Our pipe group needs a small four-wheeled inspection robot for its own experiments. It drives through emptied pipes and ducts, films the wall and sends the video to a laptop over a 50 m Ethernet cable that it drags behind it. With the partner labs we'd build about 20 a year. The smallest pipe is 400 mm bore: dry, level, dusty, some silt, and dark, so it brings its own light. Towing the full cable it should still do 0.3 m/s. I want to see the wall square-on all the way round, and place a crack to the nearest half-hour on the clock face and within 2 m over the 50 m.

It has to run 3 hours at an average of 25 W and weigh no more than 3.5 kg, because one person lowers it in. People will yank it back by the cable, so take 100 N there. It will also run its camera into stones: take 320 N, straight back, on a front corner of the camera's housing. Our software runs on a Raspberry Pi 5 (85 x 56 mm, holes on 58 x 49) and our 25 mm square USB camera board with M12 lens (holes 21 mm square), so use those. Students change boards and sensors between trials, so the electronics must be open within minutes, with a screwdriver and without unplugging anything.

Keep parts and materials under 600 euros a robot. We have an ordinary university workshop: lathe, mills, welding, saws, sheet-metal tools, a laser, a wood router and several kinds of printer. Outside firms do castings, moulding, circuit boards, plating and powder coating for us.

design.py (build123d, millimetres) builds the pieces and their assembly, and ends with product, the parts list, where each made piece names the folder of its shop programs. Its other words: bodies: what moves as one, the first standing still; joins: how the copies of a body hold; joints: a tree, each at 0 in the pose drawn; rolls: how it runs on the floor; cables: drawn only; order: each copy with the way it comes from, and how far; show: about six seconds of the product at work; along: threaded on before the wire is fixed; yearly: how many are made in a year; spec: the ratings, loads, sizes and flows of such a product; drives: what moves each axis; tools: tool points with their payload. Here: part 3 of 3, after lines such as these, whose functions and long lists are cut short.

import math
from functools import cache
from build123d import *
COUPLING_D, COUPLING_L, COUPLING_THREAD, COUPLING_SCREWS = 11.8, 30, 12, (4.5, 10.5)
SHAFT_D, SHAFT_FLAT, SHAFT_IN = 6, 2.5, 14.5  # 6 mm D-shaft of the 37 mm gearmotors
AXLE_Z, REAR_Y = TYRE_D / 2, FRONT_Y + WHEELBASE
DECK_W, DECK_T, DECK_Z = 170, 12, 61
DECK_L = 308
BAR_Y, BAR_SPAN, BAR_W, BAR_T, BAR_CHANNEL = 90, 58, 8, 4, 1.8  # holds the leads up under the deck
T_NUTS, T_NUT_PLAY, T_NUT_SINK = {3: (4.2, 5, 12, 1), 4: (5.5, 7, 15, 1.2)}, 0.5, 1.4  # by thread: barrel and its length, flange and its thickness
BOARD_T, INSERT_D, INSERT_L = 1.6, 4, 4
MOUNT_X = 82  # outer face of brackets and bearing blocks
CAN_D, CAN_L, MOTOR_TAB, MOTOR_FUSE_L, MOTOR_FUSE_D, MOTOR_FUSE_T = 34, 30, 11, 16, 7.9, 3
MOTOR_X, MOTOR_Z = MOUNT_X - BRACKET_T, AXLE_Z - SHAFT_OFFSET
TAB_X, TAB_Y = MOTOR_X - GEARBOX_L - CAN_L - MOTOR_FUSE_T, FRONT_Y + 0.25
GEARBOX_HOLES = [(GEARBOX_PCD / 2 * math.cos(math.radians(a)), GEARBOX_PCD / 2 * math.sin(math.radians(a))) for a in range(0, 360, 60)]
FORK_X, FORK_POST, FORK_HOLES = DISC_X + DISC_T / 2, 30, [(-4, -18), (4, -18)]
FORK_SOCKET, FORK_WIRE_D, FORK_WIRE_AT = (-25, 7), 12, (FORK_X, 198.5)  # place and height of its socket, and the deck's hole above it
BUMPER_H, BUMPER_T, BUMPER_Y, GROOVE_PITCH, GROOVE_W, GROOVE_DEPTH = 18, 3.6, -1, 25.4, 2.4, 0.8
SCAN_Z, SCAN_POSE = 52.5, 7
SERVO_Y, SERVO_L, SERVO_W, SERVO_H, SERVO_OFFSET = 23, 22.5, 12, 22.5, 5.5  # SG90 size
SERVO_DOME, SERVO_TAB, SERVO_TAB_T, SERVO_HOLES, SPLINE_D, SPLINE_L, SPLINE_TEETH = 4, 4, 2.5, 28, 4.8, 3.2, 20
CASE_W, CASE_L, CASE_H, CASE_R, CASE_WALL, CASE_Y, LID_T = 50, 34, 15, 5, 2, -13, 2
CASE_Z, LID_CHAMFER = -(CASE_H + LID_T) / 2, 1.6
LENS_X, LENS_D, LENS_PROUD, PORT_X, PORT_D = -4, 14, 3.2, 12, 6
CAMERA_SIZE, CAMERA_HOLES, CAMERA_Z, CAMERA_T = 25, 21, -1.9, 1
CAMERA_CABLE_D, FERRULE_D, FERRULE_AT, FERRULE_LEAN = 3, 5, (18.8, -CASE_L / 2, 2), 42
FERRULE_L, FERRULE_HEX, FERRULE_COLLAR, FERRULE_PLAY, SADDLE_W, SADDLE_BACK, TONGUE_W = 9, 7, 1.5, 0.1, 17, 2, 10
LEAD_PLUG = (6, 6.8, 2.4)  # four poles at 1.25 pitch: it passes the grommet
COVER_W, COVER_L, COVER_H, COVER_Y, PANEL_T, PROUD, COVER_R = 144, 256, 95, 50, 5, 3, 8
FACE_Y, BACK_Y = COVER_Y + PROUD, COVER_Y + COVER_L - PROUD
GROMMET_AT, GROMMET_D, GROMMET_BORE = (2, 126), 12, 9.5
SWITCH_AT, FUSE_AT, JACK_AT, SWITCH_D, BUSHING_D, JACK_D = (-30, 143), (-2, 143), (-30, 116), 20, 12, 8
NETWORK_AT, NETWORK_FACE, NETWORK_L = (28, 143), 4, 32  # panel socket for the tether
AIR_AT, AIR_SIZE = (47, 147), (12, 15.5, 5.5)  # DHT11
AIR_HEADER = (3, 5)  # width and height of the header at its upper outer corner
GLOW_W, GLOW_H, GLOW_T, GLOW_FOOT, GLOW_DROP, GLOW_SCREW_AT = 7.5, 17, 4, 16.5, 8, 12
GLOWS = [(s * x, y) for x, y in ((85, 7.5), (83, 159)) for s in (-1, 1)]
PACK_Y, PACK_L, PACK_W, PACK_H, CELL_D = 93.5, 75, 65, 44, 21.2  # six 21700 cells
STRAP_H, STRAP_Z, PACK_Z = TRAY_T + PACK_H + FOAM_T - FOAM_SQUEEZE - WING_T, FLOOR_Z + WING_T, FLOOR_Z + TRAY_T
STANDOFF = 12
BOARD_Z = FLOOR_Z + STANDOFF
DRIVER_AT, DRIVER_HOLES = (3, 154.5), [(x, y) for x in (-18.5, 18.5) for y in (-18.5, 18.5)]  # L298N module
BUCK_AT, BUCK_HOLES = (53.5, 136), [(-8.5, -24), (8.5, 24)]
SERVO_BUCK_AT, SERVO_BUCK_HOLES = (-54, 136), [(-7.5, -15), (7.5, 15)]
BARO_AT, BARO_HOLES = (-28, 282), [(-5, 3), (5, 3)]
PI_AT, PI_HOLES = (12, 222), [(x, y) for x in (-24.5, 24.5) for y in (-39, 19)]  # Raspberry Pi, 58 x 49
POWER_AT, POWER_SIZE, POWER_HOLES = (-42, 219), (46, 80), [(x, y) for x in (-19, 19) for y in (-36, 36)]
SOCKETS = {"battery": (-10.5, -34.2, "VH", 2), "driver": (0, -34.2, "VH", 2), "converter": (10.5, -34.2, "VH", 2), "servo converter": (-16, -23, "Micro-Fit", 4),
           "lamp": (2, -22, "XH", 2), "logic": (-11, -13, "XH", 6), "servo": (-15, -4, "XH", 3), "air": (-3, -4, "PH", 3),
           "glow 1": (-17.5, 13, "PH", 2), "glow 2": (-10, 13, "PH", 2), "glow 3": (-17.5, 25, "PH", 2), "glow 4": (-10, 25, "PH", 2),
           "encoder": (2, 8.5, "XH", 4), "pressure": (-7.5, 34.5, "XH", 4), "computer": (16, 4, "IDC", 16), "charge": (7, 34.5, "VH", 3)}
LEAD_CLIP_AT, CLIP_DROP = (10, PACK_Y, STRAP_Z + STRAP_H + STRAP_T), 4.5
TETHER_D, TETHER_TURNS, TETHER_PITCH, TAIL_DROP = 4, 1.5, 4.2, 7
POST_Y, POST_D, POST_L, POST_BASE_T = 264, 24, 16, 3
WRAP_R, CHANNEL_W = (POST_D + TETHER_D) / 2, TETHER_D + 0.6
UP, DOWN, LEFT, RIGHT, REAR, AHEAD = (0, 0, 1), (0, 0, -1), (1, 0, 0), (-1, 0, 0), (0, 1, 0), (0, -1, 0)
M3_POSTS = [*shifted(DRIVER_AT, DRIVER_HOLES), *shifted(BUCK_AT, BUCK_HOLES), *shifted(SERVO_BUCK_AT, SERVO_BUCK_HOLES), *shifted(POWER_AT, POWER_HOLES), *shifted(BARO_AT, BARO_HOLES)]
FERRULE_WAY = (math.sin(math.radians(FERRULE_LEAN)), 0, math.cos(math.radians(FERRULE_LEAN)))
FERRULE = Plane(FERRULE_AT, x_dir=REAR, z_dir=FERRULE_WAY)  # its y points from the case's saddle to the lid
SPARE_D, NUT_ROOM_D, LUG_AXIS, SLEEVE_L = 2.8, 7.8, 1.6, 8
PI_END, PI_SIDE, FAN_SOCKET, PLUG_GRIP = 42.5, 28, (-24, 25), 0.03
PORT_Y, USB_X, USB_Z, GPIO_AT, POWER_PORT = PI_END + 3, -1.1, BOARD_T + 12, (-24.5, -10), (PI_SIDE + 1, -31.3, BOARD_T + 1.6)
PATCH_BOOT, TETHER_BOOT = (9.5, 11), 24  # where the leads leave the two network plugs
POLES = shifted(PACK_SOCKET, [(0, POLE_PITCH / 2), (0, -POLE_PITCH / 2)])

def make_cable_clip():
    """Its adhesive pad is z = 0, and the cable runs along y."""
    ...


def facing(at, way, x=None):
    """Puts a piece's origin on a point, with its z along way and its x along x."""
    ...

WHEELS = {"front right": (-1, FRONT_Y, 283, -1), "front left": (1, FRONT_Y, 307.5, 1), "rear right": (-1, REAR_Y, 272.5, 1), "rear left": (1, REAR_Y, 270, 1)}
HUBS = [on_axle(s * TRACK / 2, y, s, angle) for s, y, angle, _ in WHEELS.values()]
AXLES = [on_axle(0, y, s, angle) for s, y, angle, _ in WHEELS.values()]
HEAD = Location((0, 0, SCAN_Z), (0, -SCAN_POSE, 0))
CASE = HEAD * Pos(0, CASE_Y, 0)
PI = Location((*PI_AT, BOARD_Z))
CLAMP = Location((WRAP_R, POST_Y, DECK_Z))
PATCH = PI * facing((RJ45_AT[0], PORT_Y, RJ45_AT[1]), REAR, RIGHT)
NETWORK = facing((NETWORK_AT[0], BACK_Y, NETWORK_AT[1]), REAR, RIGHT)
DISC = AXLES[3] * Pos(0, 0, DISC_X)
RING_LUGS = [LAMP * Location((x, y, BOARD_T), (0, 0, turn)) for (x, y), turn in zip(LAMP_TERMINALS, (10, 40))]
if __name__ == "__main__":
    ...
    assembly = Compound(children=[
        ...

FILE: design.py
        facing(LEAD_CLIP_AT, DOWN, LEFT) * make_cable_clip(),  # Cable clip-1
    ])

# ======== Wiring
# 12 V rail, 9 to 12.6 V and 7 A at most: battery, 7.5 A fuse, main switch (cuts all drives), distribution board.
#   Wheel motors: L298N channels A and B, 2 A each, fed from socket "driver"; six lines from socket "logic", the enables pulled low.
#     A motor takes 0.4 A towing the whole tether, 0.86 A at most as its tyre slips, and 1.0 to 1.4 A wedged (9 to 12.6 V).
#     Each has a 0.9 A resettable fuse on its end cap, which is sure to open at 1.8 A when cold, and at 1.1 A once the cap reaches 60 C.
#     On a low battery a wedged motor must warm it a little further.
#   Behind a 0.5 A resettable fuse: the blue lamps, 10 mA each, at sockets "glow".
#   Behind a 1.1 A resettable fuse: the servo converter, 0.75 A at most, at socket "servo converter".
# Charging, 12.6 V 2 A: panel socket, socket "charge", blocking diode and 3 A resettable fuse (it holds 2.3 A at 60 C), then to the main fuse, before the switch.
#   The socket's pin is dead without a charger.
# 5 V 5 A rail: converter, fed from socket "converter", to the computer's USB-C socket. The computer feeds its fan, and the camera over USB.
# 5 V 2 A rail: servo converter. Its input and output share one latched four-pole plug, which fits no other socket.
#   The scan servo, 0.7 A at stall, at socket "servo". Its pulse sets the angle, which it reads from its own sensor.
#   Behind a 0.75 A resettable fuse: the headlight, 3 x 0.13 A, at socket "lamp", switched by a MOSFET.
# 3.3 V rail, 50 mA: from the computer's header through socket "computer" to sockets "air" (DHT11), "pressure" (BME280) and "encoder" (two channels).
#   The accelerometer on the distribution board shares the pressure sensor's supply and its two data lines.
# The tether carries Ethernet only, and plugs into the rear panel. There are no brakes, and no wire ends on the hood.

def run(corners, d):
    """Points and directions of a wire that is laid straight from corner to corner, with round bends."""
    p = [Vector(c) for c in corners]
    ways = [(b - a).normalized() for a, b in zip(p, p[1:])]
    points = [(p[0], ways[0])]
    for k in range(1, len(p) - 1):
        room = [(p[j + 1] - p[j]).length * (0.97 if j in (0, len(p) - 2) else 0.49) for j in (k - 1, k)]
        lead = min(6 * d * math.tan(math.radians(ways[k - 1].get_angle(ways[k]) / 2)) + 2, *room)
        points += [(p[k] - ways[k - 1] * lead, ways[k - 1]), (p[k] + ways[k] * lead, ways[k])]
    return points + [(p[-1], ways[-1])]


def slack(start, way, *through):
    """A free loop that leaves start along way; the last point only gives its heading."""
    p = [Vector(c) for c in (start, *through)]
    return [(p[0], Vector(way).normalized())] + [(b, ((b - a).normalized() + (c - b).normalized()).normalized()) for a, b, c in zip(p, p[1:], p[2:])]


def cable(d, colour, points, on_head=0):
    return {"d": d, "finish": f"{colour} plastic", "through": [["camera head" if k < on_head else "chassis", tuple(p), tuple(way)] for k, (p, way) in enumerate(points)]}


def loom(d, colours, step, *corners):
    """Wires side by side, each shifted by step from the one before."""
    return [cable(d, colour, run([Vector(c) + Vector(step) * (k - (len(colours) - 1) / 2) for c in corners], d)) for k, colour in enumerate(colours)]


def into(socket, z, dx=0, dy=0):
    """The last two corners of a wire that comes down from height z into a socket of the distribution board. Its crimped plug is left out"""
    x, y = POWER_AT[0] + SOCKETS[socket][0] + dx, POWER_AT[1] + SOCKETS[socket][1] + dy
    return (x, y, z), (x, y, BOARD_Z + BOARD_T)


def from_front(d, colour, outside, at, z, socket, dx):
    """A wire that loops across the front panel, enters by the grommet, and passes over the battery."""
    x, h = GROMMET_AT[0] + at[0], GROMMET_AT[1] + at[1]
    return cable(d, colour, slack(*outside, (x, FACE_Y - 1, h)) + run([(x, FACE_Y - 1, h), (x, FACE_Y + 16, h), (x - 4, PACK_Y - 8, z), *into(socket, z, dx)], d))


def under_bar(x):
    """Two corners that lead a wire rearward between the cable bar and the deck."""
    return [(x, BAR_Y + dy, DECK_Z - BAR_CHANNEL / 2) for dy in (-14, 14)]


def round_post():
    """The tether's turns on its post, from the tail down to where it leaves rearward."""
    eighths = [(Vector(LEFT).rotate(Axis.Z, -45 * k), k / 8) for k in range(round(8 * TETHER_TURNS) + 1)]
    return [(CLAMP.position + out * WRAP_R - Vector(UP) * (TAIL_DROP + turns * TETHER_PITCH), out.rotate(Axis.Z, -90)) for out, turns in eighths]


def lug_tail(k, along=0):
    return (RING_LUGS[k] * Pos(-7 - along, 0, LUG_AXIS)).position, -Plane(RING_LUGS[k]).x_dir


PAIR, ACROSS, ASLANT, ALONG = ("red", "black"), (2.5, 0, 0), (1.1, 1.1, 0), (0, 2.54, 0)
RIBBON = ("brown", "red", "orange", "yellow", "green", "blue", "purple", "grey")
TERMINAL_ENTRY, TABS_Y, JACK_TABS_Y, LEAD_Z = BOARD_Z + BOARD_T + 4, BACK_Y - 30, BACK_Y - 18, LEAD_CLIP_AT[2] + CLIP_DROP
PLUS, MINUS = (Vector(x, PACK_Y + y, PACK_Z + PACK_H) for x, y in POLES)
GLOW_Z, AIR_PINS = DECK_Z - GLOW_DROP, Vector(AIR_AT[0] + (AIR_SIZE[0] + AIR_HEADER[0]) / 2, FACE_Y - 3.3, AIR_AT[1] + AIR_SIZE[1] / 2 - 1 - AIR_HEADER[1])
CAMERA_PLUG = Vector(PI_AT[0] + USB_X, PI_AT[1] + PORT_Y + 8, BOARD_Z + USB_Z + 13)
CAMERA_SOCKET = Vector(LENS_X + CAMERA_SIZE / 2 + 1, -CASE_L / 2, CAMERA_Z - 0.5 - LEAD_PLUG[2] / 2)
CAMERA_LEAD = [(CASE * Pos(p)).position for p in (CAMERA_SOCKET, FERRULE.offset((CAMERA_SOCKET.Z - FERRULE_AT[2]) / FERRULE_WAY[2]).origin, FERRULE.offset(FERRULE_L + 2).origin)]
CAMERA_IN = (GROMMET_AT[0] + 0.8, FACE_Y - 1, GROMMET_AT[1] - 2)
PATCH_END, SOCKET_END, PLUG_END = (place.position for place in (PATCH * Pos(0, PATCH_BOOT[1], PATCH_BOOT[0]), NETWORK * Pos(0, 0, -NETWORK_L), NETWORK * Pos(0, 0, NETWORK_FACE + TETHER_BOOT)))
TAIL, TOW = round_post()[0][0], round_post()[-1][0]
cables = [
    # Battery, fuse and main switch
    cable(2.4, "red", run([PLUS, PLUS + (0, 0, 32), (FUSE_AT[0], 235, 152), (FUSE_AT[0], 258, FUSE_AT[1] + 3.5), (FUSE_AT[0], TABS_Y, FUSE_AT[1] + 3.5)], 2.4)),
    cable(2.4, "red", run([(FUSE_AT[0] - 1, TABS_Y, FUSE_AT[1] - 3.5), (FUSE_AT[0] - 1, 260, FUSE_AT[1] - 3.5), (SWITCH_AT[0], 260, SWITCH_AT[1] + 4), (SWITCH_AT[0], TABS_Y, SWITCH_AT[1] + 4)], 2.4)),
    cable(2.4, "red", run([(SWITCH_AT[0], TABS_Y, SWITCH_AT[1] - 4), (SWITCH_AT[0], 256, SWITCH_AT[1] - 4), (-50, 230, 146), *into("battery", 148, -2)], 2.4)),
    cable(2.4, "black", run([MINUS, MINUS + (0, 0, 25), *into("battery", 145, 2)], 2.4)),
    # Charge socket to the distribution board, and from its diode and fuse to the main fuse
    *[cable(1.8, colour, run([(JACK_AT[0], JACK_TABS_Y, JACK_AT[1] + dz), (JACK_AT[0], 272, JACK_AT[1] + dz), *into("charge", JACK_AT[1] + dz, dx)], 1.8)) for colour, dz, dx in (("red", 2.2, -4), ("black", -2.2, 0))],
    cable(1.8, "red", run([(FUSE_AT[0] + 1.2, TABS_Y, FUSE_AT[1] - 3.5), (FUSE_AT[0] + 1.2, 253.5, FUSE_AT[1] - 3.5), *into("charge", 124, 4)], 1.8)),
    # 12 V to the driver and the converters, 5 V from them
    *[cable(1.8, colour, run([(x, DRIVER_AT[1] - 20.5, TERMINAL_ENTRY), (x, DRIVER_AT[1] - 27.5, TERMINAL_ENTRY), (x, DRIVER_AT[1] - 27.5, z), *into("driver", z, pin)], 1.8))
      for colour, x, z, pin in (("red", DRIVER_AT[0] - 11.5, 119, -2), ("black", DRIVER_AT[0] - 6.75, 116, 2))],
    *[cable(1.8, colour, run([(BUCK_AT[0] + dx, BUCK_AT[1] - 27, TERMINAL_ENTRY), (BUCK_AT[0] + dx, BUCK_AT[1] - 35, TERMINAL_ENTRY), (BUCK_AT[0] + dx, BUCK_AT[1] - 35, z), *into("converter", z, pin)], 1.8))
      for colour, dx, z, pin in (("red", 2.5, 127, -2), ("black", -2.5, 125, 2))],
    *[cable(1.8, colour, [(Vector(BUCK_AT[0] + 2.5 * s, BUCK_AT[1] + 27, TERMINAL_ENTRY), REAR), ((PI * Pos(POWER_PORT) * Pos(12.5 + s, -10, 0)).position, REAR)]) for colour, s in zip(PAIR, (-1, 1))],
    *[cable(1.3, colour, run([(SERVO_BUCK_AT[0] + 8 * s, SERVO_BUCK_AT[1] + dy, BOARD_Z + BOARD_T), (SERVO_BUCK_AT[0] + 8 * s, SERVO_BUCK_AT[1] + dy, z), *into("servo converter", z, 1.5 * s, row)], 1.3))
      for dy, z, row in ((-19.8, 106, -1.5), (19.8, 112, 1.5)) for colour, s in zip(PAIR, (1, -1))],
    # Wheel motors
    *[cable(1.6, colour, run([(DRIVER_AT[0] + s * 21.5, DRIVER_AT[1] + dy, TERMINAL_ENTRY), (x, DRIVER_AT[1] + dy, TERMINAL_ENTRY), (x, DRIVER_AT[1] + dy, z), (s * (lane + 1), 126, z),
                              *under_bar(s * lane)[::-1], (s * TAB_X, TAB_Y + fuse + 10, MOTOR_Z + tab), (s * TAB_X, TAB_Y + fuse, MOTOR_Z + tab)], 1.6))
      for s, x in ((-1, -28.5), (1, 30.7)) for colour, dy, z, lane, tab, fuse in (("red", -10.5, 56, 23, MOTOR_TAB, MOTOR_FUSE_L), ("black", -5.5, 49, 20.5, -MOTOR_TAB, 0))],
    # Computer to the distribution board, and on to the driver's inputs. The sixteen wires fan out to their own pins in the header plug
    *[wire for dx, z in ((-1.27, 110), (1.27, 114)) for wire in loom(1.2, RIBBON, ALONG, *[(PI_AT[0] + GPIO_AT[0] + dx, PI_AT[1] + GPIO_AT[1], h) for h in (BOARD_Z + BOARD_T + 14, z)], *into("computer", z, -dx))],
    *loom(1.2, RIBBON[2:], (2.4, 0, 0), (DRIVER_AT[0] + 8, DRIVER_AT[1] - 18, BOARD_Z + BOARD_T + 16), (DRIVER_AT[0] + 8, DRIVER_AT[1] - 18, 122), *into("logic", 122)),
    # Fan, servo, encoder and pressure sensor
    *loom(0.8, ("red", "blue", "black", "yellow"), (1, 0, 0), *[(PI * Pos(p)).position for p in ((-11, 15, 9), (-11, 22, 9), (-12, 16, 22), (*FAN_SOCKET, 20), (*FAN_SOCKET, BOARD_T + 4.3))]),
    *loom(1.2, RIBBON[:3], (1.4, 0, 0), (0, SERVO_Y + SERVO_H, SCAN_Z), (0, 58, SCAN_Z), *under_bar(-8), (-14, 124, SCAN_Z), (-31.5, 142, SCAN_Z), (-31.5, 142, 109), (-29, 165, 109), (-50, 208, 109), *into("servo", 112)),
    *loom(1.2, ("red", "black", "white", "grey"), (1.3, 0, 0), *[(FORK_X, REAR_Y + FORK_SOCKET[0], z) for z in (DECK_Z - FORK_POST + FORK_SOCKET[1], 126)], *into("encoder", 126)),
    *loom(1.2, ("red", "black", "green", "blue"), ACROSS, (BARO_AT[0], BARO_AT[1] - 4.25, BOARD_Z + BOARD_T + 8), (BARO_AT[0], BARO_AT[1] - 4.25, 108), *into("pressure", 108)),
    # Blue lamps
    *loom(1.1, PAIR, ASLANT, (GLOWS[0][0] + 8, GLOWS[0][1], GLOW_Z), (-72, GLOWS[0][1], GLOW_Z), (-66, 4.2, 49), (-44, 4.2, 49), (-27, 10, 40), (-12, 10, 40), (-12, 55, 43), *under_bar(-16),
          (-22, 122, 45), (-35.5, 145, 45), (-35.5, 145, 129), *into("glow 1", 129)),
    *loom(1.1, PAIR, ASLANT, (GLOWS[1][0] - 8, GLOWS[1][1], GLOW_Z), (72, GLOWS[1][1], GLOW_Z), (66, 4.2, 49), (44, 4.2, 49), (27, 10, 40), (12, 10, 40), (12, 55, 43), *under_bar(15),
          (17, 122, 43), (33, 142.5, 43), (33, 142.5, 136), *into("glow 2", 136)),
    *loom(1.1, PAIR, ASLANT, (GLOWS[2][0] + 8, GLOWS[2][1], GLOW_Z), (-62, GLOWS[2][1], GLOW_Z), (-34, 150, GLOW_Z), (-34, 150, 134), *into("glow 3", 134)),
    *loom(1.1, PAIR, ASLANT, (GLOWS[3][0] - 8, GLOWS[3][1], GLOW_Z), (62, GLOWS[3][1], GLOW_Z), (33, 150.5, GLOW_Z), (33, 150.5, 139), *into("glow 4", 139)),
    # Headlight and air sensor
    from_front(1.5, "red", (*lug_tail(0), (-43, 41.5, 147), (-45.5, 42, 137), (-38, 43, 130.5), (-20, 44.5, 129), (-5, 46, 128.3)), (-2, 2.2), 131, "lamp", -1.25),
    from_front(1.5, "yellow", (*lug_tail(1), lug_tail(1, 5)[0], (-42.5, 39.5, 125.5), (-39.5, 37, 116.5), (-30.5, 37, 111.5), (-18, 39, 113), (-7.5, 43, 122)), (-3, -0.2), 129, "lamp", 1.25),
    from_front(1.4, "#0f6b55", (AIR_PINS, DOWN, AIR_PINS + (0, 0, -9), (52.8, 48.3, 131.5), (47.5, 48, 126), (41, 45.5, 119.8), (28.8, 44, 118.5), (15, 44, 122.3), (6.5, 46.5, 126.3)),
               (3, 1), 131, "air", -2),
    from_front(1.4, "#b9766b", (AIR_PINS + (0, 1.5, 0), DOWN, AIR_PINS + (0.5, 1.5, -9), (54, 49.5, 130.8), (48.7, 48.8, 125), (41.5, 47.5, 118), (28, 46.5, 116), (14, 45.5, 119.5), (5, 46.5, 125)),
               (1.2, 2.8), 133, "air", 0),
    from_front(1.4, "#3c4a96", (AIR_PINS + (0, -1.5, 0), DOWN, AIR_PINS + (0, -1.5, -9), (53.3, 47, 130.5), (49, 47.3, 124.3), (39, 45, 114.5), (25, 44, 113.3), (9, 45, 117), (0.8, 46.8, 121.5)),
               (-2.4, -2.2), 127.5, "air", 2),
    # Camera: a high-flex USB lead, which the clip holds still in the grommet. Its free loop is 215 long: over the whole scan it stays 10 off the tyres and bends no tighter than R22 (7 d)
    cable(CAMERA_CABLE_D, "black", run(CAMERA_LEAD, CAMERA_CABLE_D)[:-1]
          + slack(CAMERA_LEAD[2], CAMERA_LEAD[2] - CAMERA_LEAD[1], (39, -28.5, 75.5), (56, -20, 79), (72, -9.5, 84), (80, 0, 98), (72, 6, 114), (55, 4, 123.5), (37, -0.5, 129),
                  (18, 1.5, 131), (4, 14, 127.5), (0.5, 32.5, 123.5), CAMERA_IN)
          + run([CAMERA_IN, Vector(CAMERA_IN) + (0, 12, 0), (LEAD_CLIP_AT[0], PACK_Y - 12, LEAD_Z), (LEAD_CLIP_AT[0], PACK_Y + 16, LEAD_Z), (CAMERA_PLUG.X, 150, 144), (CAMERA_PLUG.X, CAMERA_PLUG.Y, 144), CAMERA_PLUG],
                CAMERA_CABLE_D), on_head=4),
    # Computer to the rear panel's network socket
    cable(TETHER_D, "blue", run([SOCKET_END, SOCKET_END + (0, -30, 0), (PATCH_END.X, SOCKET_END.Y - 30, PATCH_END.Z + 12.5), PATCH_END + (0, 0, 12.5), PATCH_END], TETHER_D)),
    # Tether: slim Cat 5e with aramid yarn, two pairs, 17 g a metre. A slack tail runs from the plug to the clamp. Only the start of its 50 m is drawn
    cable(TETHER_D, "blue", run([PLUG_END, PLUG_END + (0, 22, 0), (TAIL.X, PLUG_END.Y + 22, TAIL.Z), TAIL], TETHER_D)[:-1] + round_post()[:-1]
          + run([TOW, (TOW.X, DECK_L + 12, TOW.Z), (TOW.X, DECK_L + 70, TETHER_D / 2), (TOW.X, DECK_L + 100, TETHER_D / 2)], TETHER_D)),
]


# ======== Product

def made(name, material, finish):
    return {name: {"folder": name.lower().replace(" ", "_"), "material": material, "finish": finish}}


def unit(name, sold_as, finish, grams, *threads, **more):
    return {name: {"bought": sold_as, "finish": finish, "grams": grams, **({"threads": list(threads)} if threads else {}), **more}}


def thread(d, pitch, start, end, male=False):
    return {"male": male, "d": d, "pitch": pitch, "from": list(start), "to": list(end)}


def copies(name, first, last=None):
    return [f"{name}-{k}" for k in range(first, (last or first) + 1)]


def put(names, way=None, travel=30):
    return {"put": names if isinstance(names, list) else [names], **({"from": list(way), "travel": travel} if way else {})}


GEARMOTOR, SERVO = "DC gear motor 37 mm, 12 V 160 rpm, 35:1", "9 g micro servo 5 V, positional over 360 deg, with absolute magnetic angle sensor"
WHEEL = "robot wheel 100 x 40, moulded hub with 12 mm hexagon drive and rubber tyre"
POSTS, ROLLED_UP, ROLLED_DOWN, DISC_FLAT = len(M3_POSTS), tuple(Plane(HEAD).z_dir), tuple(-Plane(HEAD).z_dir), tuple(Plane(DISC).x_dir)
# Metal threads that have no lock nut take medium thread locker. Screws that pass ABS or acrylic (hubs, top sheet, lamp pads) have a dry nylon patch instead.
steps = [put("Deck-1"), put(copies("Bracket T-nut", 1, 8) + copies("T-nut", 5, 7), UP), put("Top sheet-1", UP), put("Front steel-1", UP), put(copies("Steel screw", 1, 4), UP), put(copies("Deck grommet", 1, 2), UP),
         put(copies("Motor bracket", 1, 2), DOWN), put(copies("Short bolt", 1, 8), DOWN), put(copies("Long bolt", 1, 2), UP), put(copies("Fork standoff", 1, 2), DOWN),
         {"group": "servo", "steps": [put(["Servo-1", "Servo shaft-1"]), put("Servo arm-1", AHEAD), put("Arm screw-1", AHEAD)]},
         {"group": "bumper", "steps": [put("Bumper-1"), put("Bearing plate-1", AHEAD), put(copies("Plate screw", 1, 2), AHEAD), put("Drive dog-1", DOWN, 20),
                                       put("@servo", REAR), put(copies("Servo screw", 1, 2), REAR)]},
         put("@bumper", AHEAD, 50), put(copies("Bumper screw", 1, 6), DOWN), {"group": "disc", "steps": [put("Encoder disc-1"), put("Insert-1", DISC_FLAT, 8)]}]
for k, s in ((1, -1), (2, 1)):
    steps += [put([f"Gearmotor-{k}", f"Motor shaft-{k}"], DOWN, 50), put(copies("Motor screw", 4 * k - 3, 4 * k), (s, 0, 0), 15), put(f"Motor fuse-{k}", REAR, 20),
              {"group": f"idler {k}", "steps": [put(f"Bearing block-{k}"), put(f"Bush-{2 * k - 1}", (s, 0, 0)), put(f"Bush-{2 * k}", (-s, 0, 0)), put(f"Stub axle-{k}", (s, 0, 0), 50),
                                                put(f"E-clip-{k}", tuple(-Plane(AXLES[k + 1]).x_dir), 12), *([put("@disc", RIGHT), put("Set screw-1", DISC_FLAT, 10)] if s > 0 else [])]},
              put(f"@idler {k}", DOWN, 45), put(copies("Block screw", 4 * k - 3, 4 * k), DOWN)]
steps += [
    put("Encoder fork-1", DOWN), put(copies("Board screw", POSTS + 1, POSTS + 2), DOWN),
    *[step for k, (x, _) in enumerate(GLOWS, 1) for step in ({"group": f"glow {k}", "steps": [put(f"Glow holder-{k}"), put(f"Glow LED-{k}", RIGHT if x > 0 else LEFT)]}, put(f"@glow {k}", DOWN))],
    put(copies("Glow screw", 1, 4), DOWN), put("Cable bar-1", DOWN), put(copies("Bar screw", 1, 2), DOWN),
    put(copies("Standoff", 1, POSTS) + copies("Computer standoff", 1, 4), UP), put(copies("Deck screw", 1, POSTS) + copies("Computer deck screw", 1, 4), DOWN),
    {"group": "computer", "steps": [put("Computer-1"), put("Cooler-1", UP), put("Memory card-1", AHEAD), put("Patch plug-1", REAR), put("Camera plug-1", REAR), put("Power plug-1", LEFT)]},
    put("@computer", UP), put(copies("Computer screw", 1, 4), UP), put("GPIO plug-1", UP),
    {"group": "distribution board", "steps": [put("Distribution board-1"), put("Accelerometer-1", UP)]}, put("@distribution board", UP),
    put(["Motor driver-1", "Converter-1", "Servo converter-1", "Pressure sensor-1"], UP), put(copies("Board screw", 1, POSTS), UP), put("Driver plug-1", UP),
    put("Encoder housing-1", DOWN, 40), put(copies("Housing screw", 1, 2), DOWN),
    put("Battery tray-1", UP), put("Battery-1", UP),
    {"group": "strap", "steps": [put("Battery strap-1"), put("Battery pad-1", DOWN, 55), put("Cable clip-1", UP)]},
    put("@strap", UP, 55), put(copies("Strap bolt", 1, 2), DOWN), put(copies("Lock nut", 1, 2), UP), put("Battery plug-1", UP),
    {"group": "lamp base", "steps": [put("Lamp base-1"), put(copies("Eyelet", 1, 3), AHEAD)]},
    {"group": "headlight", "steps": [put("Lamp board-1"), put(copies("Emitter", 1, 3), AHEAD), put(copies("Ring lug", 1, 2), AHEAD), put("Sleeve-1", tuple(lug_tail(1)[1]), 10),
                                     put(copies("Terminal screw", 1, 2), AHEAD),
                                     put(copies("Terminal nut", 1, 2), REAR), put("@lamp base", REAR), put(copies("Lamp screw", 1, 2), AHEAD)]},
    {"group": "front panel", "steps": [put("Cover front-1"), put("Grommet-1", AHEAD), put("Air sensor-1", AHEAD), put(copies("Lamp pad", 1, 2), AHEAD), put("@headlight", AHEAD),
                                       put(copies("Pad screw", 1, 2), REAR), put("Sensor screw-1", AHEAD), put("Sensor nut-1", REAR)]},
    *[{"group": f"cleat {k}", "steps": [put(f"Cleat-{k}"), put(f"T-nut-{k}", UP)]} for k in range(1, 5)],
    {"group": "rear panel", "steps": [put("Cover rear-1"), put(["Main switch-1", "Fuse holder-1", "Charge socket-1", "Tether socket-1"], REAR, 35),
                                      put([*copies("Switch nut", 1, 2), "Panel nut-1", "Socket nut-1"], AHEAD, 35)]},
    put("@front panel", UP), put("@rear panel", UP), {"put": ["Cable tie-1"], "in_place": "tied"},
    # The camera's lead is led out through the grommet, small plug and ferrule first, and laid in the open case
    {"group": "camera board", "steps": [put("Camera-1"), put("Lead plug-1", tuple(Plane(HEAD).x_dir), 10)]},
    {"group": "camera", "steps": [put("Camera case-1"), put("@camera board", ROLLED_UP), put(copies("Camera screw", 1, 4), ROLLED_UP),
                                  {"put": ["Cable ferrule-1"], "path": [tuple(Plane(CASE * FERRULE.location).y_dir * 5), tuple(Vector(ROLLED_UP) * 20)]},
                                  put("Camera lid-1", ROLLED_UP), put(copies("Lid screw", 1, 4), ROLLED_UP),
                                  put(copies("Case nut", 1, 2), ROLLED_DOWN, 15), put("Horn-1", REAR), put(copies("Case screw", 1, 2), REAR)]},
    put("@camera", AHEAD), put("Dog screw-1", ROLLED_DOWN, 20),
    {"group": "hood", "steps": [put("Cover side-1"), put("Cover top-1", LEFT), put("Cover side-2", LEFT), *[put(f"@cleat {k}", DOWN) for k in range(1, 5)]]},
    put("@hood", UP, COVER_H), put(copies("Cover washer", 1, 4), DOWN), put(copies("Cover bolt", 1, 4), DOWN, 35), put("Tether plug-1", REAR),
    # The tether is laid in its channel, and shut in by cap and guard
    put("Tether clamp-1", DOWN), put(["Tether clamp cap-1", "Tether guard-1"], DOWN), put(["Clamp washer-1", *copies("Guard washer", 1, 2)], DOWN),
    put(["Clamp bolt-1", *copies("Guard bolt", 1, 2)], DOWN, 35),
]
for k, (s, *_) in enumerate(WHEELS.values(), 1):
    out = (s, 0, 0)
    steps += [put(f"Coupling-{k}", out), put(copies("Coupling screw", 2 * k - 1, 2 * k), tuple(Plane(HUBS[k - 1]).x_dir), 10),
              put([f"Hub-{k}", f"Tyre-{k}"], out), put(f"Wheel washer-{k}", out), put(f"Wheel screw-{k}", out, 35)]

product = {
    "name": "Pipeline inspection robot",
    "yearly": 20,
    "pieces": {
        **made("Deck", "plywood", "plywood"), **made("Top sheet", "ABS", "#232325 plastic"), **made("Front steel", "steel S235JR", "zinc steel"),
        **made("Motor bracket", "steel DC01", "zinc steel"), **made("Bearing block", "acetal (POM)", "#d8cfba plastic"), **made("Bush", "phosphor bronze", "bronze"),
        **made("Stub axle", "stainless steel 303", "stainless steel"), **made("Encoder disc", "PA12", "black plastic"), **made("Encoder housing", "PA12", "black plastic"),
        **made("Bumper", "PETG", "#f7dc0a plastic"), **made("Bearing plate", "PA12", "#1d3f94 plastic"), **made("Horn", "aluminium 6061-T6", "#1d3f94 anodised aluminium"),
        **made("Drive dog", "PETG", "black plastic"), **made("Camera case", "PETG", "black plastic"), **made("Camera lid", "PETG", "#f7dc0a plastic"),
        **made("Cover side", "plywood", "black paint"), **made("Cover top", "plywood", "black paint"), **made("Cover front", "plywood", "black paint"),
        **made("Cover rear", "plywood", "black paint"), **made("Cleat", "beech", "beech"),
        **made("Lamp board", "FR4", "white plastic"), **made("Lamp base", "aluminium 5052-H32", "white paint"), **made("Lamp pad", "acrylic", "#e4e0d8 plastic"),
        **made("Glow holder", "PETG", "white plastic"), **made("Cable bar", "PETG", "black plastic"), **made("Distribution board", "FR4", "green plastic"),
        **made("Battery tray", "PETG", "black plastic"), **made("Battery strap", "aluminium 5052-H32", "aluminium"), **made("Battery pad", "foam", "black rubber"),
        **made("Tether clamp", "PETG", "black plastic"), **made("Tether clamp cap", "PETG", "black plastic"), **made("Tether guard", "PETG", "black plastic"),
        **unit("Gearmotor", GEARMOTOR, "zinc steel", 173, *[thread(3, 0.5, (x, y, 0), (x, y, -4.5)) for x, y in GEARBOX_HOLES]), **unit("Motor shaft", GEARMOTOR, "steel", 7),
        **unit("Motor fuse", "resettable fuse 0.9 A hold, 1.8 A trip, leaded", "#d9a520 plastic", 0.5),
        **unit("Hub", WHEEL, "white plastic", 46, material="ABS"), **unit("Tyre", WHEEL, "black rubber", 52, material="rubber NR"),
        **unit("Coupling", "brass wheel coupling, 6 mm bore to 12 mm hexagon, 30 long", "brass", 23, thread(4, 0.7, (0, 0, COUPLING_L), (0, 0, COUPLING_L - COUPLING_THREAD)),
               *[thread(4, 0.7, (COUPLING_D / 2, 0, z), (SHAFT_D / 2, 0, z)) for z in COUPLING_SCREWS]),
        **unit("Servo", SERVO, "#1d3f94 plastic", 8.5), **unit("Servo shaft", SERVO, "white plastic", 0.5, thread(2, 0.4, (0, -SERVO_DOME - SPLINE_L, 0), (0, 5 - SERVO_DOME - SPLINE_L, 0))),
        **unit("Servo arm", "single arm for 9 g servos, 20-tooth spline, nylon", "white plastic", 0.2),
        **unit("Camera", "OV5693 5 MP USB camera board 5 V 1 W with M12 lens", "black plastic", 9),
        **unit("Computer", "Raspberry Pi 5 4 GB, 5 V 8 W", "#1f7a3d plastic", 46), **unit("Cooler", "Raspberry Pi active cooler, heat sink with fan 5 V 0.5 W", "aluminium", 24),
        **unit("Memory card", "microSD card 32 GB", "black plastic", 0.3),
        **unit("Motor driver", "L298N dual H-bridge module 12 V 2 A a channel, with heat sink", "#b5221c plastic", 26),
        **unit("Converter", "step-down converter module 12 V to 5 V 5 A", "#1c4f9c plastic", 18), **unit("Servo converter", "step-down converter module 12 V to 5 V 2 A", "#1c4f9c plastic", 11),
        **unit("Accelerometer", "ADXL345 three-axis accelerometer 3.3 V", "black plastic", 0.03),
        **unit("Pressure sensor", "BME280 sensor module 3.3 V", "#5b2a86 plastic", 1.5), **unit("Air sensor", "DHT11 temperature and humidity sensor 3.3 V", "#2f86d6 plastic", 1),
        **unit("Encoder fork", "slotted optical encoder module 3.3 V, two channels in quadrature, 5 mm gap", "#1c4f9c plastic", 3),
        **unit("Battery", "Li-ion battery pack 3S2P 21700, 11.1 V 9 Ah, with protection board and thermistor", "#6a35a8 plastic", 450),
        **unit("Battery plug", "XT30 plug", "yellow plastic", 1), **unit("GPIO plug", "2 x 20 header plug", "black plastic", 4), **unit("Driver plug", "1 x 6 header plug", "black plastic", 1),
        **unit("Camera plug", "USB-A plug, angled", "black plastic", 5), **unit("Power plug", "USB-C plug, angled", "black plastic", 3), **unit("Tether plug", "RJ45 plug with boot", "blue plastic", 3),
        **unit("Patch plug", "RJ45 plug, angled", "blue plastic", 3), **unit("Lead plug", "4-pole plug, 1.25 pitch", "white plastic", 0.2),
        **unit("Tether socket", "panel RJ45 socket with lead, threaded body M20", "black plastic", 12, thread(SWITCH_D, 1, (0, 0, 0), (0, 0, -12), True)),
        **unit("Main switch", "round rocker switch 12 V 16 A, threaded body M20", "black plastic", 6, thread(SWITCH_D, 1, (0, 0, 0), (0, 0, -12), True)),
        **unit("Switch nut", "panel nut M20x1", "black plastic", 0.6, thread(SWITCH_D, 1, (0, 0, 0), (0, 0, 3))),
        **unit("Fuse holder", "panel fuse holder 5 x 20 with 7.5 A fuse", "black plastic", 6, thread(BUSHING_D, 0.75, (0, 0, 0), (0, 0, -10), True)),
        **unit("Charge socket", "panel charging socket 5.5 x 2.1, 12.6 V 2 A", "steel", 4, thread(JACK_D, 1, (0, 0, 0), (0, 0, -8), True)),
        **unit("Panel nut", "panel nut M12x0.75", "steel", 1.5, thread(BUSHING_D, 0.75, (0, 0, 0), (0, 0, 2.5))), **unit("Socket nut", "panel nut M8x1", "steel", 0.7, thread(JACK_D, 1, (0, 0, 0), (0, 0, 2.5))),
        **unit("Emitter", "COB LED 14 x 14, warm white, 3 V 1 W, run at 0.4 W", "#ffe45c plastic", 0.6), "Glow LED": {"bought": "LED 5", "finish": "#3c5cff plastic"},
        "Ring lug": {"bought": "ring terminal M3", "finish": "brass", "material": "brass C260"}, **unit("Grommet", "rubber grommet 12 x 9.5", "black rubber", 0.7, material="rubber"),
        **unit("Deck grommet", "nylon wire bushing 16 x 14 x 13, ribbed", "black plastic", 0.8), **unit("Cable clip", "self-adhesive cable clip 3", "black plastic", 0.6),
        **unit("Sleeve", "heat-shrink sleeve 3.2", "black plastic", 0.1), **unit("Cable tie", "cable tie 2.5", "black plastic", 0.1), **unit("Cable ferrule", "brass cable ferrule 5 x 9 with hexagon collar, crimped on the lead", "brass", 1.1),
        **unit("Eyelet", "knurled brass eyelet 2.8 x 4", "brass", 0.1),
        **unit("Standoff", "brass hex standoff M3x12", "brass", 1.9, thread(3, 0.5, (0, 0, 0), (0, 0, STANDOFF))),
        **unit("Computer standoff", "brass hex standoff M2.5x12", "brass", 1.7, thread(2.5, 0.45, (0, 0, 0), (0, 0, STANDOFF))),
        **unit("Fork standoff", "brass hex standoff M3x30", "brass", 4.8, thread(3, 0.5, (0, 0, 0), (0, 0, FORK_POST))),
        **unit("T-nut", "pronged T-nut M4 for wood", "zinc steel", 2.2, thread(4, 0.7, (0, 0, T_NUTS[4][3]), (0, 0, -T_NUTS[4][1]))),
        **unit("Bracket T-nut", "pronged T-nut M3 for wood", "zinc steel", 1.1, thread(3, 0.5, (0, 0, T_NUTS[3][3]), (0, 0, -T_NUTS[3][1]))),
        "Lamp screw": {"bought": "ISO7045 M2x5", "finish": "brass"}, "Lid screw": {"bought": "WOOD 2x10", "finish": "brass"}, "Sensor screw": {"bought": "ISO7045 M2x8", "finish": "brass"},

        **{name: {"bought": size} for name, size in {
            "Short bolt": "ISO7045 M3x8", "Long bolt": "ISO7045 M3x20", "Lock nut": "ISO10511 M3", "Motor screw": "ISO7045 M3x5", "E-clip": "DIN6799 5", "Insert": "INSERT M3x4",
            "Set screw": "ISO4026 M3x5", "Plate screw": "TAPPING 2.9x9.5", "Servo screw": "TAPPING 2.2x9.5", "Case screw": "ISO10642 M3x10", "Case nut": "ISO4032 M3",
            "Arm screw": "ISO7045 M2x5", "Dog screw": "ISO7045 M2x12", "Housing screw": "TAPPING 2.9x13", "Guard bolt": "ISO7045 M4x30", "Guard washer": "ISO7089 M4",
            "Block screw": "TAPPING 2.9x13", "Bumper screw": "TAPPING 2.9x16", "Steel screw": "TAPPING 2.9x16", "Glow screw": "TAPPING 2.9x13", "Bar screw": "TAPPING 2.9x13",
            "Camera screw": "TAPPING 2.2x6.5", "Deck screw": "ISO7045 M3x18", "Board screw": "ISO7045 M3x6", "Computer deck screw": "ISO7045 M2.5x18", "Computer screw": "ISO7045 M2.5x6",
            "Strap bolt": "ISO7045 M3x25", "Clamp bolt": "ISO7045 M4x25", "Clamp washer": "ISO7089 M4", "Cover washer": "ISO7089 M4", "Cover bolt": "ISO7045 M4x30",
            "Coupling screw": "ISO4026 M4x4", "Wheel washer": "ISO7089 M4", "Wheel screw": "ISO7045 M4x16", "Sensor nut": "ISO4032 M2",
            "Terminal screw": "ISO7045 M3x5", "Terminal nut": "ISO4032 M3", "Pad screw": "ISO7045 M3x12"}.items()},
    },
    "bodies": {
        "chassis": ["Deck-1"],
        **{f"{name} wheel": [f"Hub-{k}", f"Tyre-{k}", f"Coupling-{k}", *copies("Coupling screw", 2 * k - 1, 2 * k), f"Wheel washer-{k}", f"Wheel screw-{k}", *more]
           for k, (name, more) in enumerate(zip(WHEELS, (
            ["Motor shaft-1"], ["Motor shaft-2"], ["Stub axle-1", "E-clip-1"], ["Stub axle-2", "E-clip-2", "Encoder disc-1", "Insert-1", "Set screw-1"])), 1)},
        "camera head": ["Camera case-1", "Servo shaft-1", "Servo arm-1", "Arm screw-1", "Drive dog-1", "Dog screw-1", "Horn-1", "Camera-1", "Lead plug-1", "Camera lid-1", "Cable ferrule-1",
                        *copies("Case screw", 1, 2), *copies("Case nut", 1, 2), *copies("Camera screw", 1, 4), *copies("Lid screw", 1, 4)],
    },
    "joins": [
        ["Top sheet-1", "Deck-1", "glue"], ["Battery pad-1", "Battery strap-1", "glue"], ["Cable clip-1", "Battery strap-1", "glue"],
        *[["Cover top-1", side, "glue"] for side in copies("Cover side", 1, 2)], ["Cover front-1", "Deck-1", "glue"], ["Cover rear-1", "Deck-1", "glue"],
        *[join for k in range(1, 5) for join in (
            [f"Cleat-{k}", f"Cover side-{2 - k % 2}", "glue"], [f"Bush-{k}", f"Bearing block-{(k + 1) // 2}", "press"], [f"Glow LED-{k}", f"Glow holder-{k}", "glue"])],
        *[[f"E-clip-{k}", f"Stub axle-{k}", "snap"] for k in (1, 2)], ["Cooler-1", "Computer-1", "snap"],
        ["Accelerometer-1", "Distribution board-1", "solder"],
        *[[emitter, "Lamp board-1", "solder"] for emitter in copies("Emitter", 1, 3)], *[[f"Motor fuse-{k}", f"Gearmotor-{k}", "solder"] for k in (1, 2)],
        *[[eyelet, "Lamp base-1", "press"] for eyelet in copies("Eyelet", 1, 3)],
        ["Insert-1", "Encoder disc-1", "press"],  # knurled and melted in
        *[[f"T-nut-{k}", f"Cleat-{k}", "press"] for k in range(1, 5)],  # held by its prongs
        *[[nut, "Deck-1", "press"] for nut in copies("Bracket T-nut", 1, 8) + copies("T-nut", 5, 7)],  # held by its prongs
        *[[f"Deck grommet-{k}", "Deck-1", "press"] for k in (1, 2)],  # held by its ribs
        ["Grommet-1", "Cover front-1", "press"],  # squeezed through the hole, and held by its lips
        ["Sleeve-1", "Ring lug-2", "press"],  # shrunk on with heat
        # Plugs hold by their spring contacts and latches
        ["Driver plug-1", "Motor driver-1", "press"], ["Battery plug-1", "Battery-1", "press"], ["Lead plug-1", "Camera-1", "press"], ["Tether plug-1", "Tether socket-1", "press"],
        *[[plug, "Computer-1", "press"] for plug in ("Memory card-1", "GPIO plug-1", "Camera plug-1", "Power plug-1", "Patch plug-1")],
    ],
    "joints": [
        *[{"name": f"{name} wheel", "type": "hinge", "on": "chassis", "moves": f"{name} wheel", "at": [s * MOUNT_X, y, AXLE_Z], "axis": list(LEFT)} for name, (s, y, *_) in WHEELS.items()],
        # One whole turn, the servo's own travel. At both ends the lead leaves the case downward
        {"name": "scan", "type": "hinge", "on": "chassis", "moves": "camera head", "at": [0, BUMPER_Y, SCAN_Z], "axis": list(AHEAD), "range": [-155, 205]},
    ],
    "drives": [
        *[{"joint": f"{name} wheel", "by": [f"Gearmotor-{k}", f"Motor shaft-{k}"], "rated": 0.45, "peak": 0.9, "speed": 960} for k, name in ((1, "front right"), (2, "front left"))],
        {"joint": "scan", "by": ["Servo-1", "Servo shaft-1"], "rated": 0.05, "peak": 0.15, "speed": 600},
    ],
    "tools": [{"on": "Camera-1", "at": tuple((CASE * Pos(LENS_X, -CASE_L / 2, LENS_PROUD - CASE_Z)).position), "payload_kg": 0}],
    "rolls": {"along": list(AHEAD), "wheels": [[f"{name} wheel", f"Tyre-{k}"] for k, name in enumerate(WHEELS, 1)]},
    "cables": cables,
    "order": steps,  # the wires are laid and plugged in before the hood goes on
    "show": [{"light": True, "seconds": 0.4}, {"move": {"roll": 200}, "seconds": 1.4}, {"move": {"scan": 173}, "seconds": 1.2}, {"move": {"scan": -97}, "seconds": 1.6},
             {"move": {"scan": 0, "roll": 400}, "seconds": 1.4}, {"move": {"roll": 0}, "seconds": 1.6}],
    "spec": {"grams": 2900, "size": [280, None, 169], "volts": 11.1, "watts": 25, "run_hours": 3,
             "loads": [{"on": "Tether clamp-1", "newtons": 100, "way": list(REAR), "at": tuple(TOW + (WRAP_R, -POST_D / 2, 0))},  # the robot is jerked back by its tether, at 3.5 g
                       {"on": "Camera case-1", "newtons": 320, "way": list(REAR), "at": tuple((CASE * Pos(CASE_W / 2 - CASE_R, -CASE_L, 0)).position)}]},  # a corner hits a stone at full speed
}
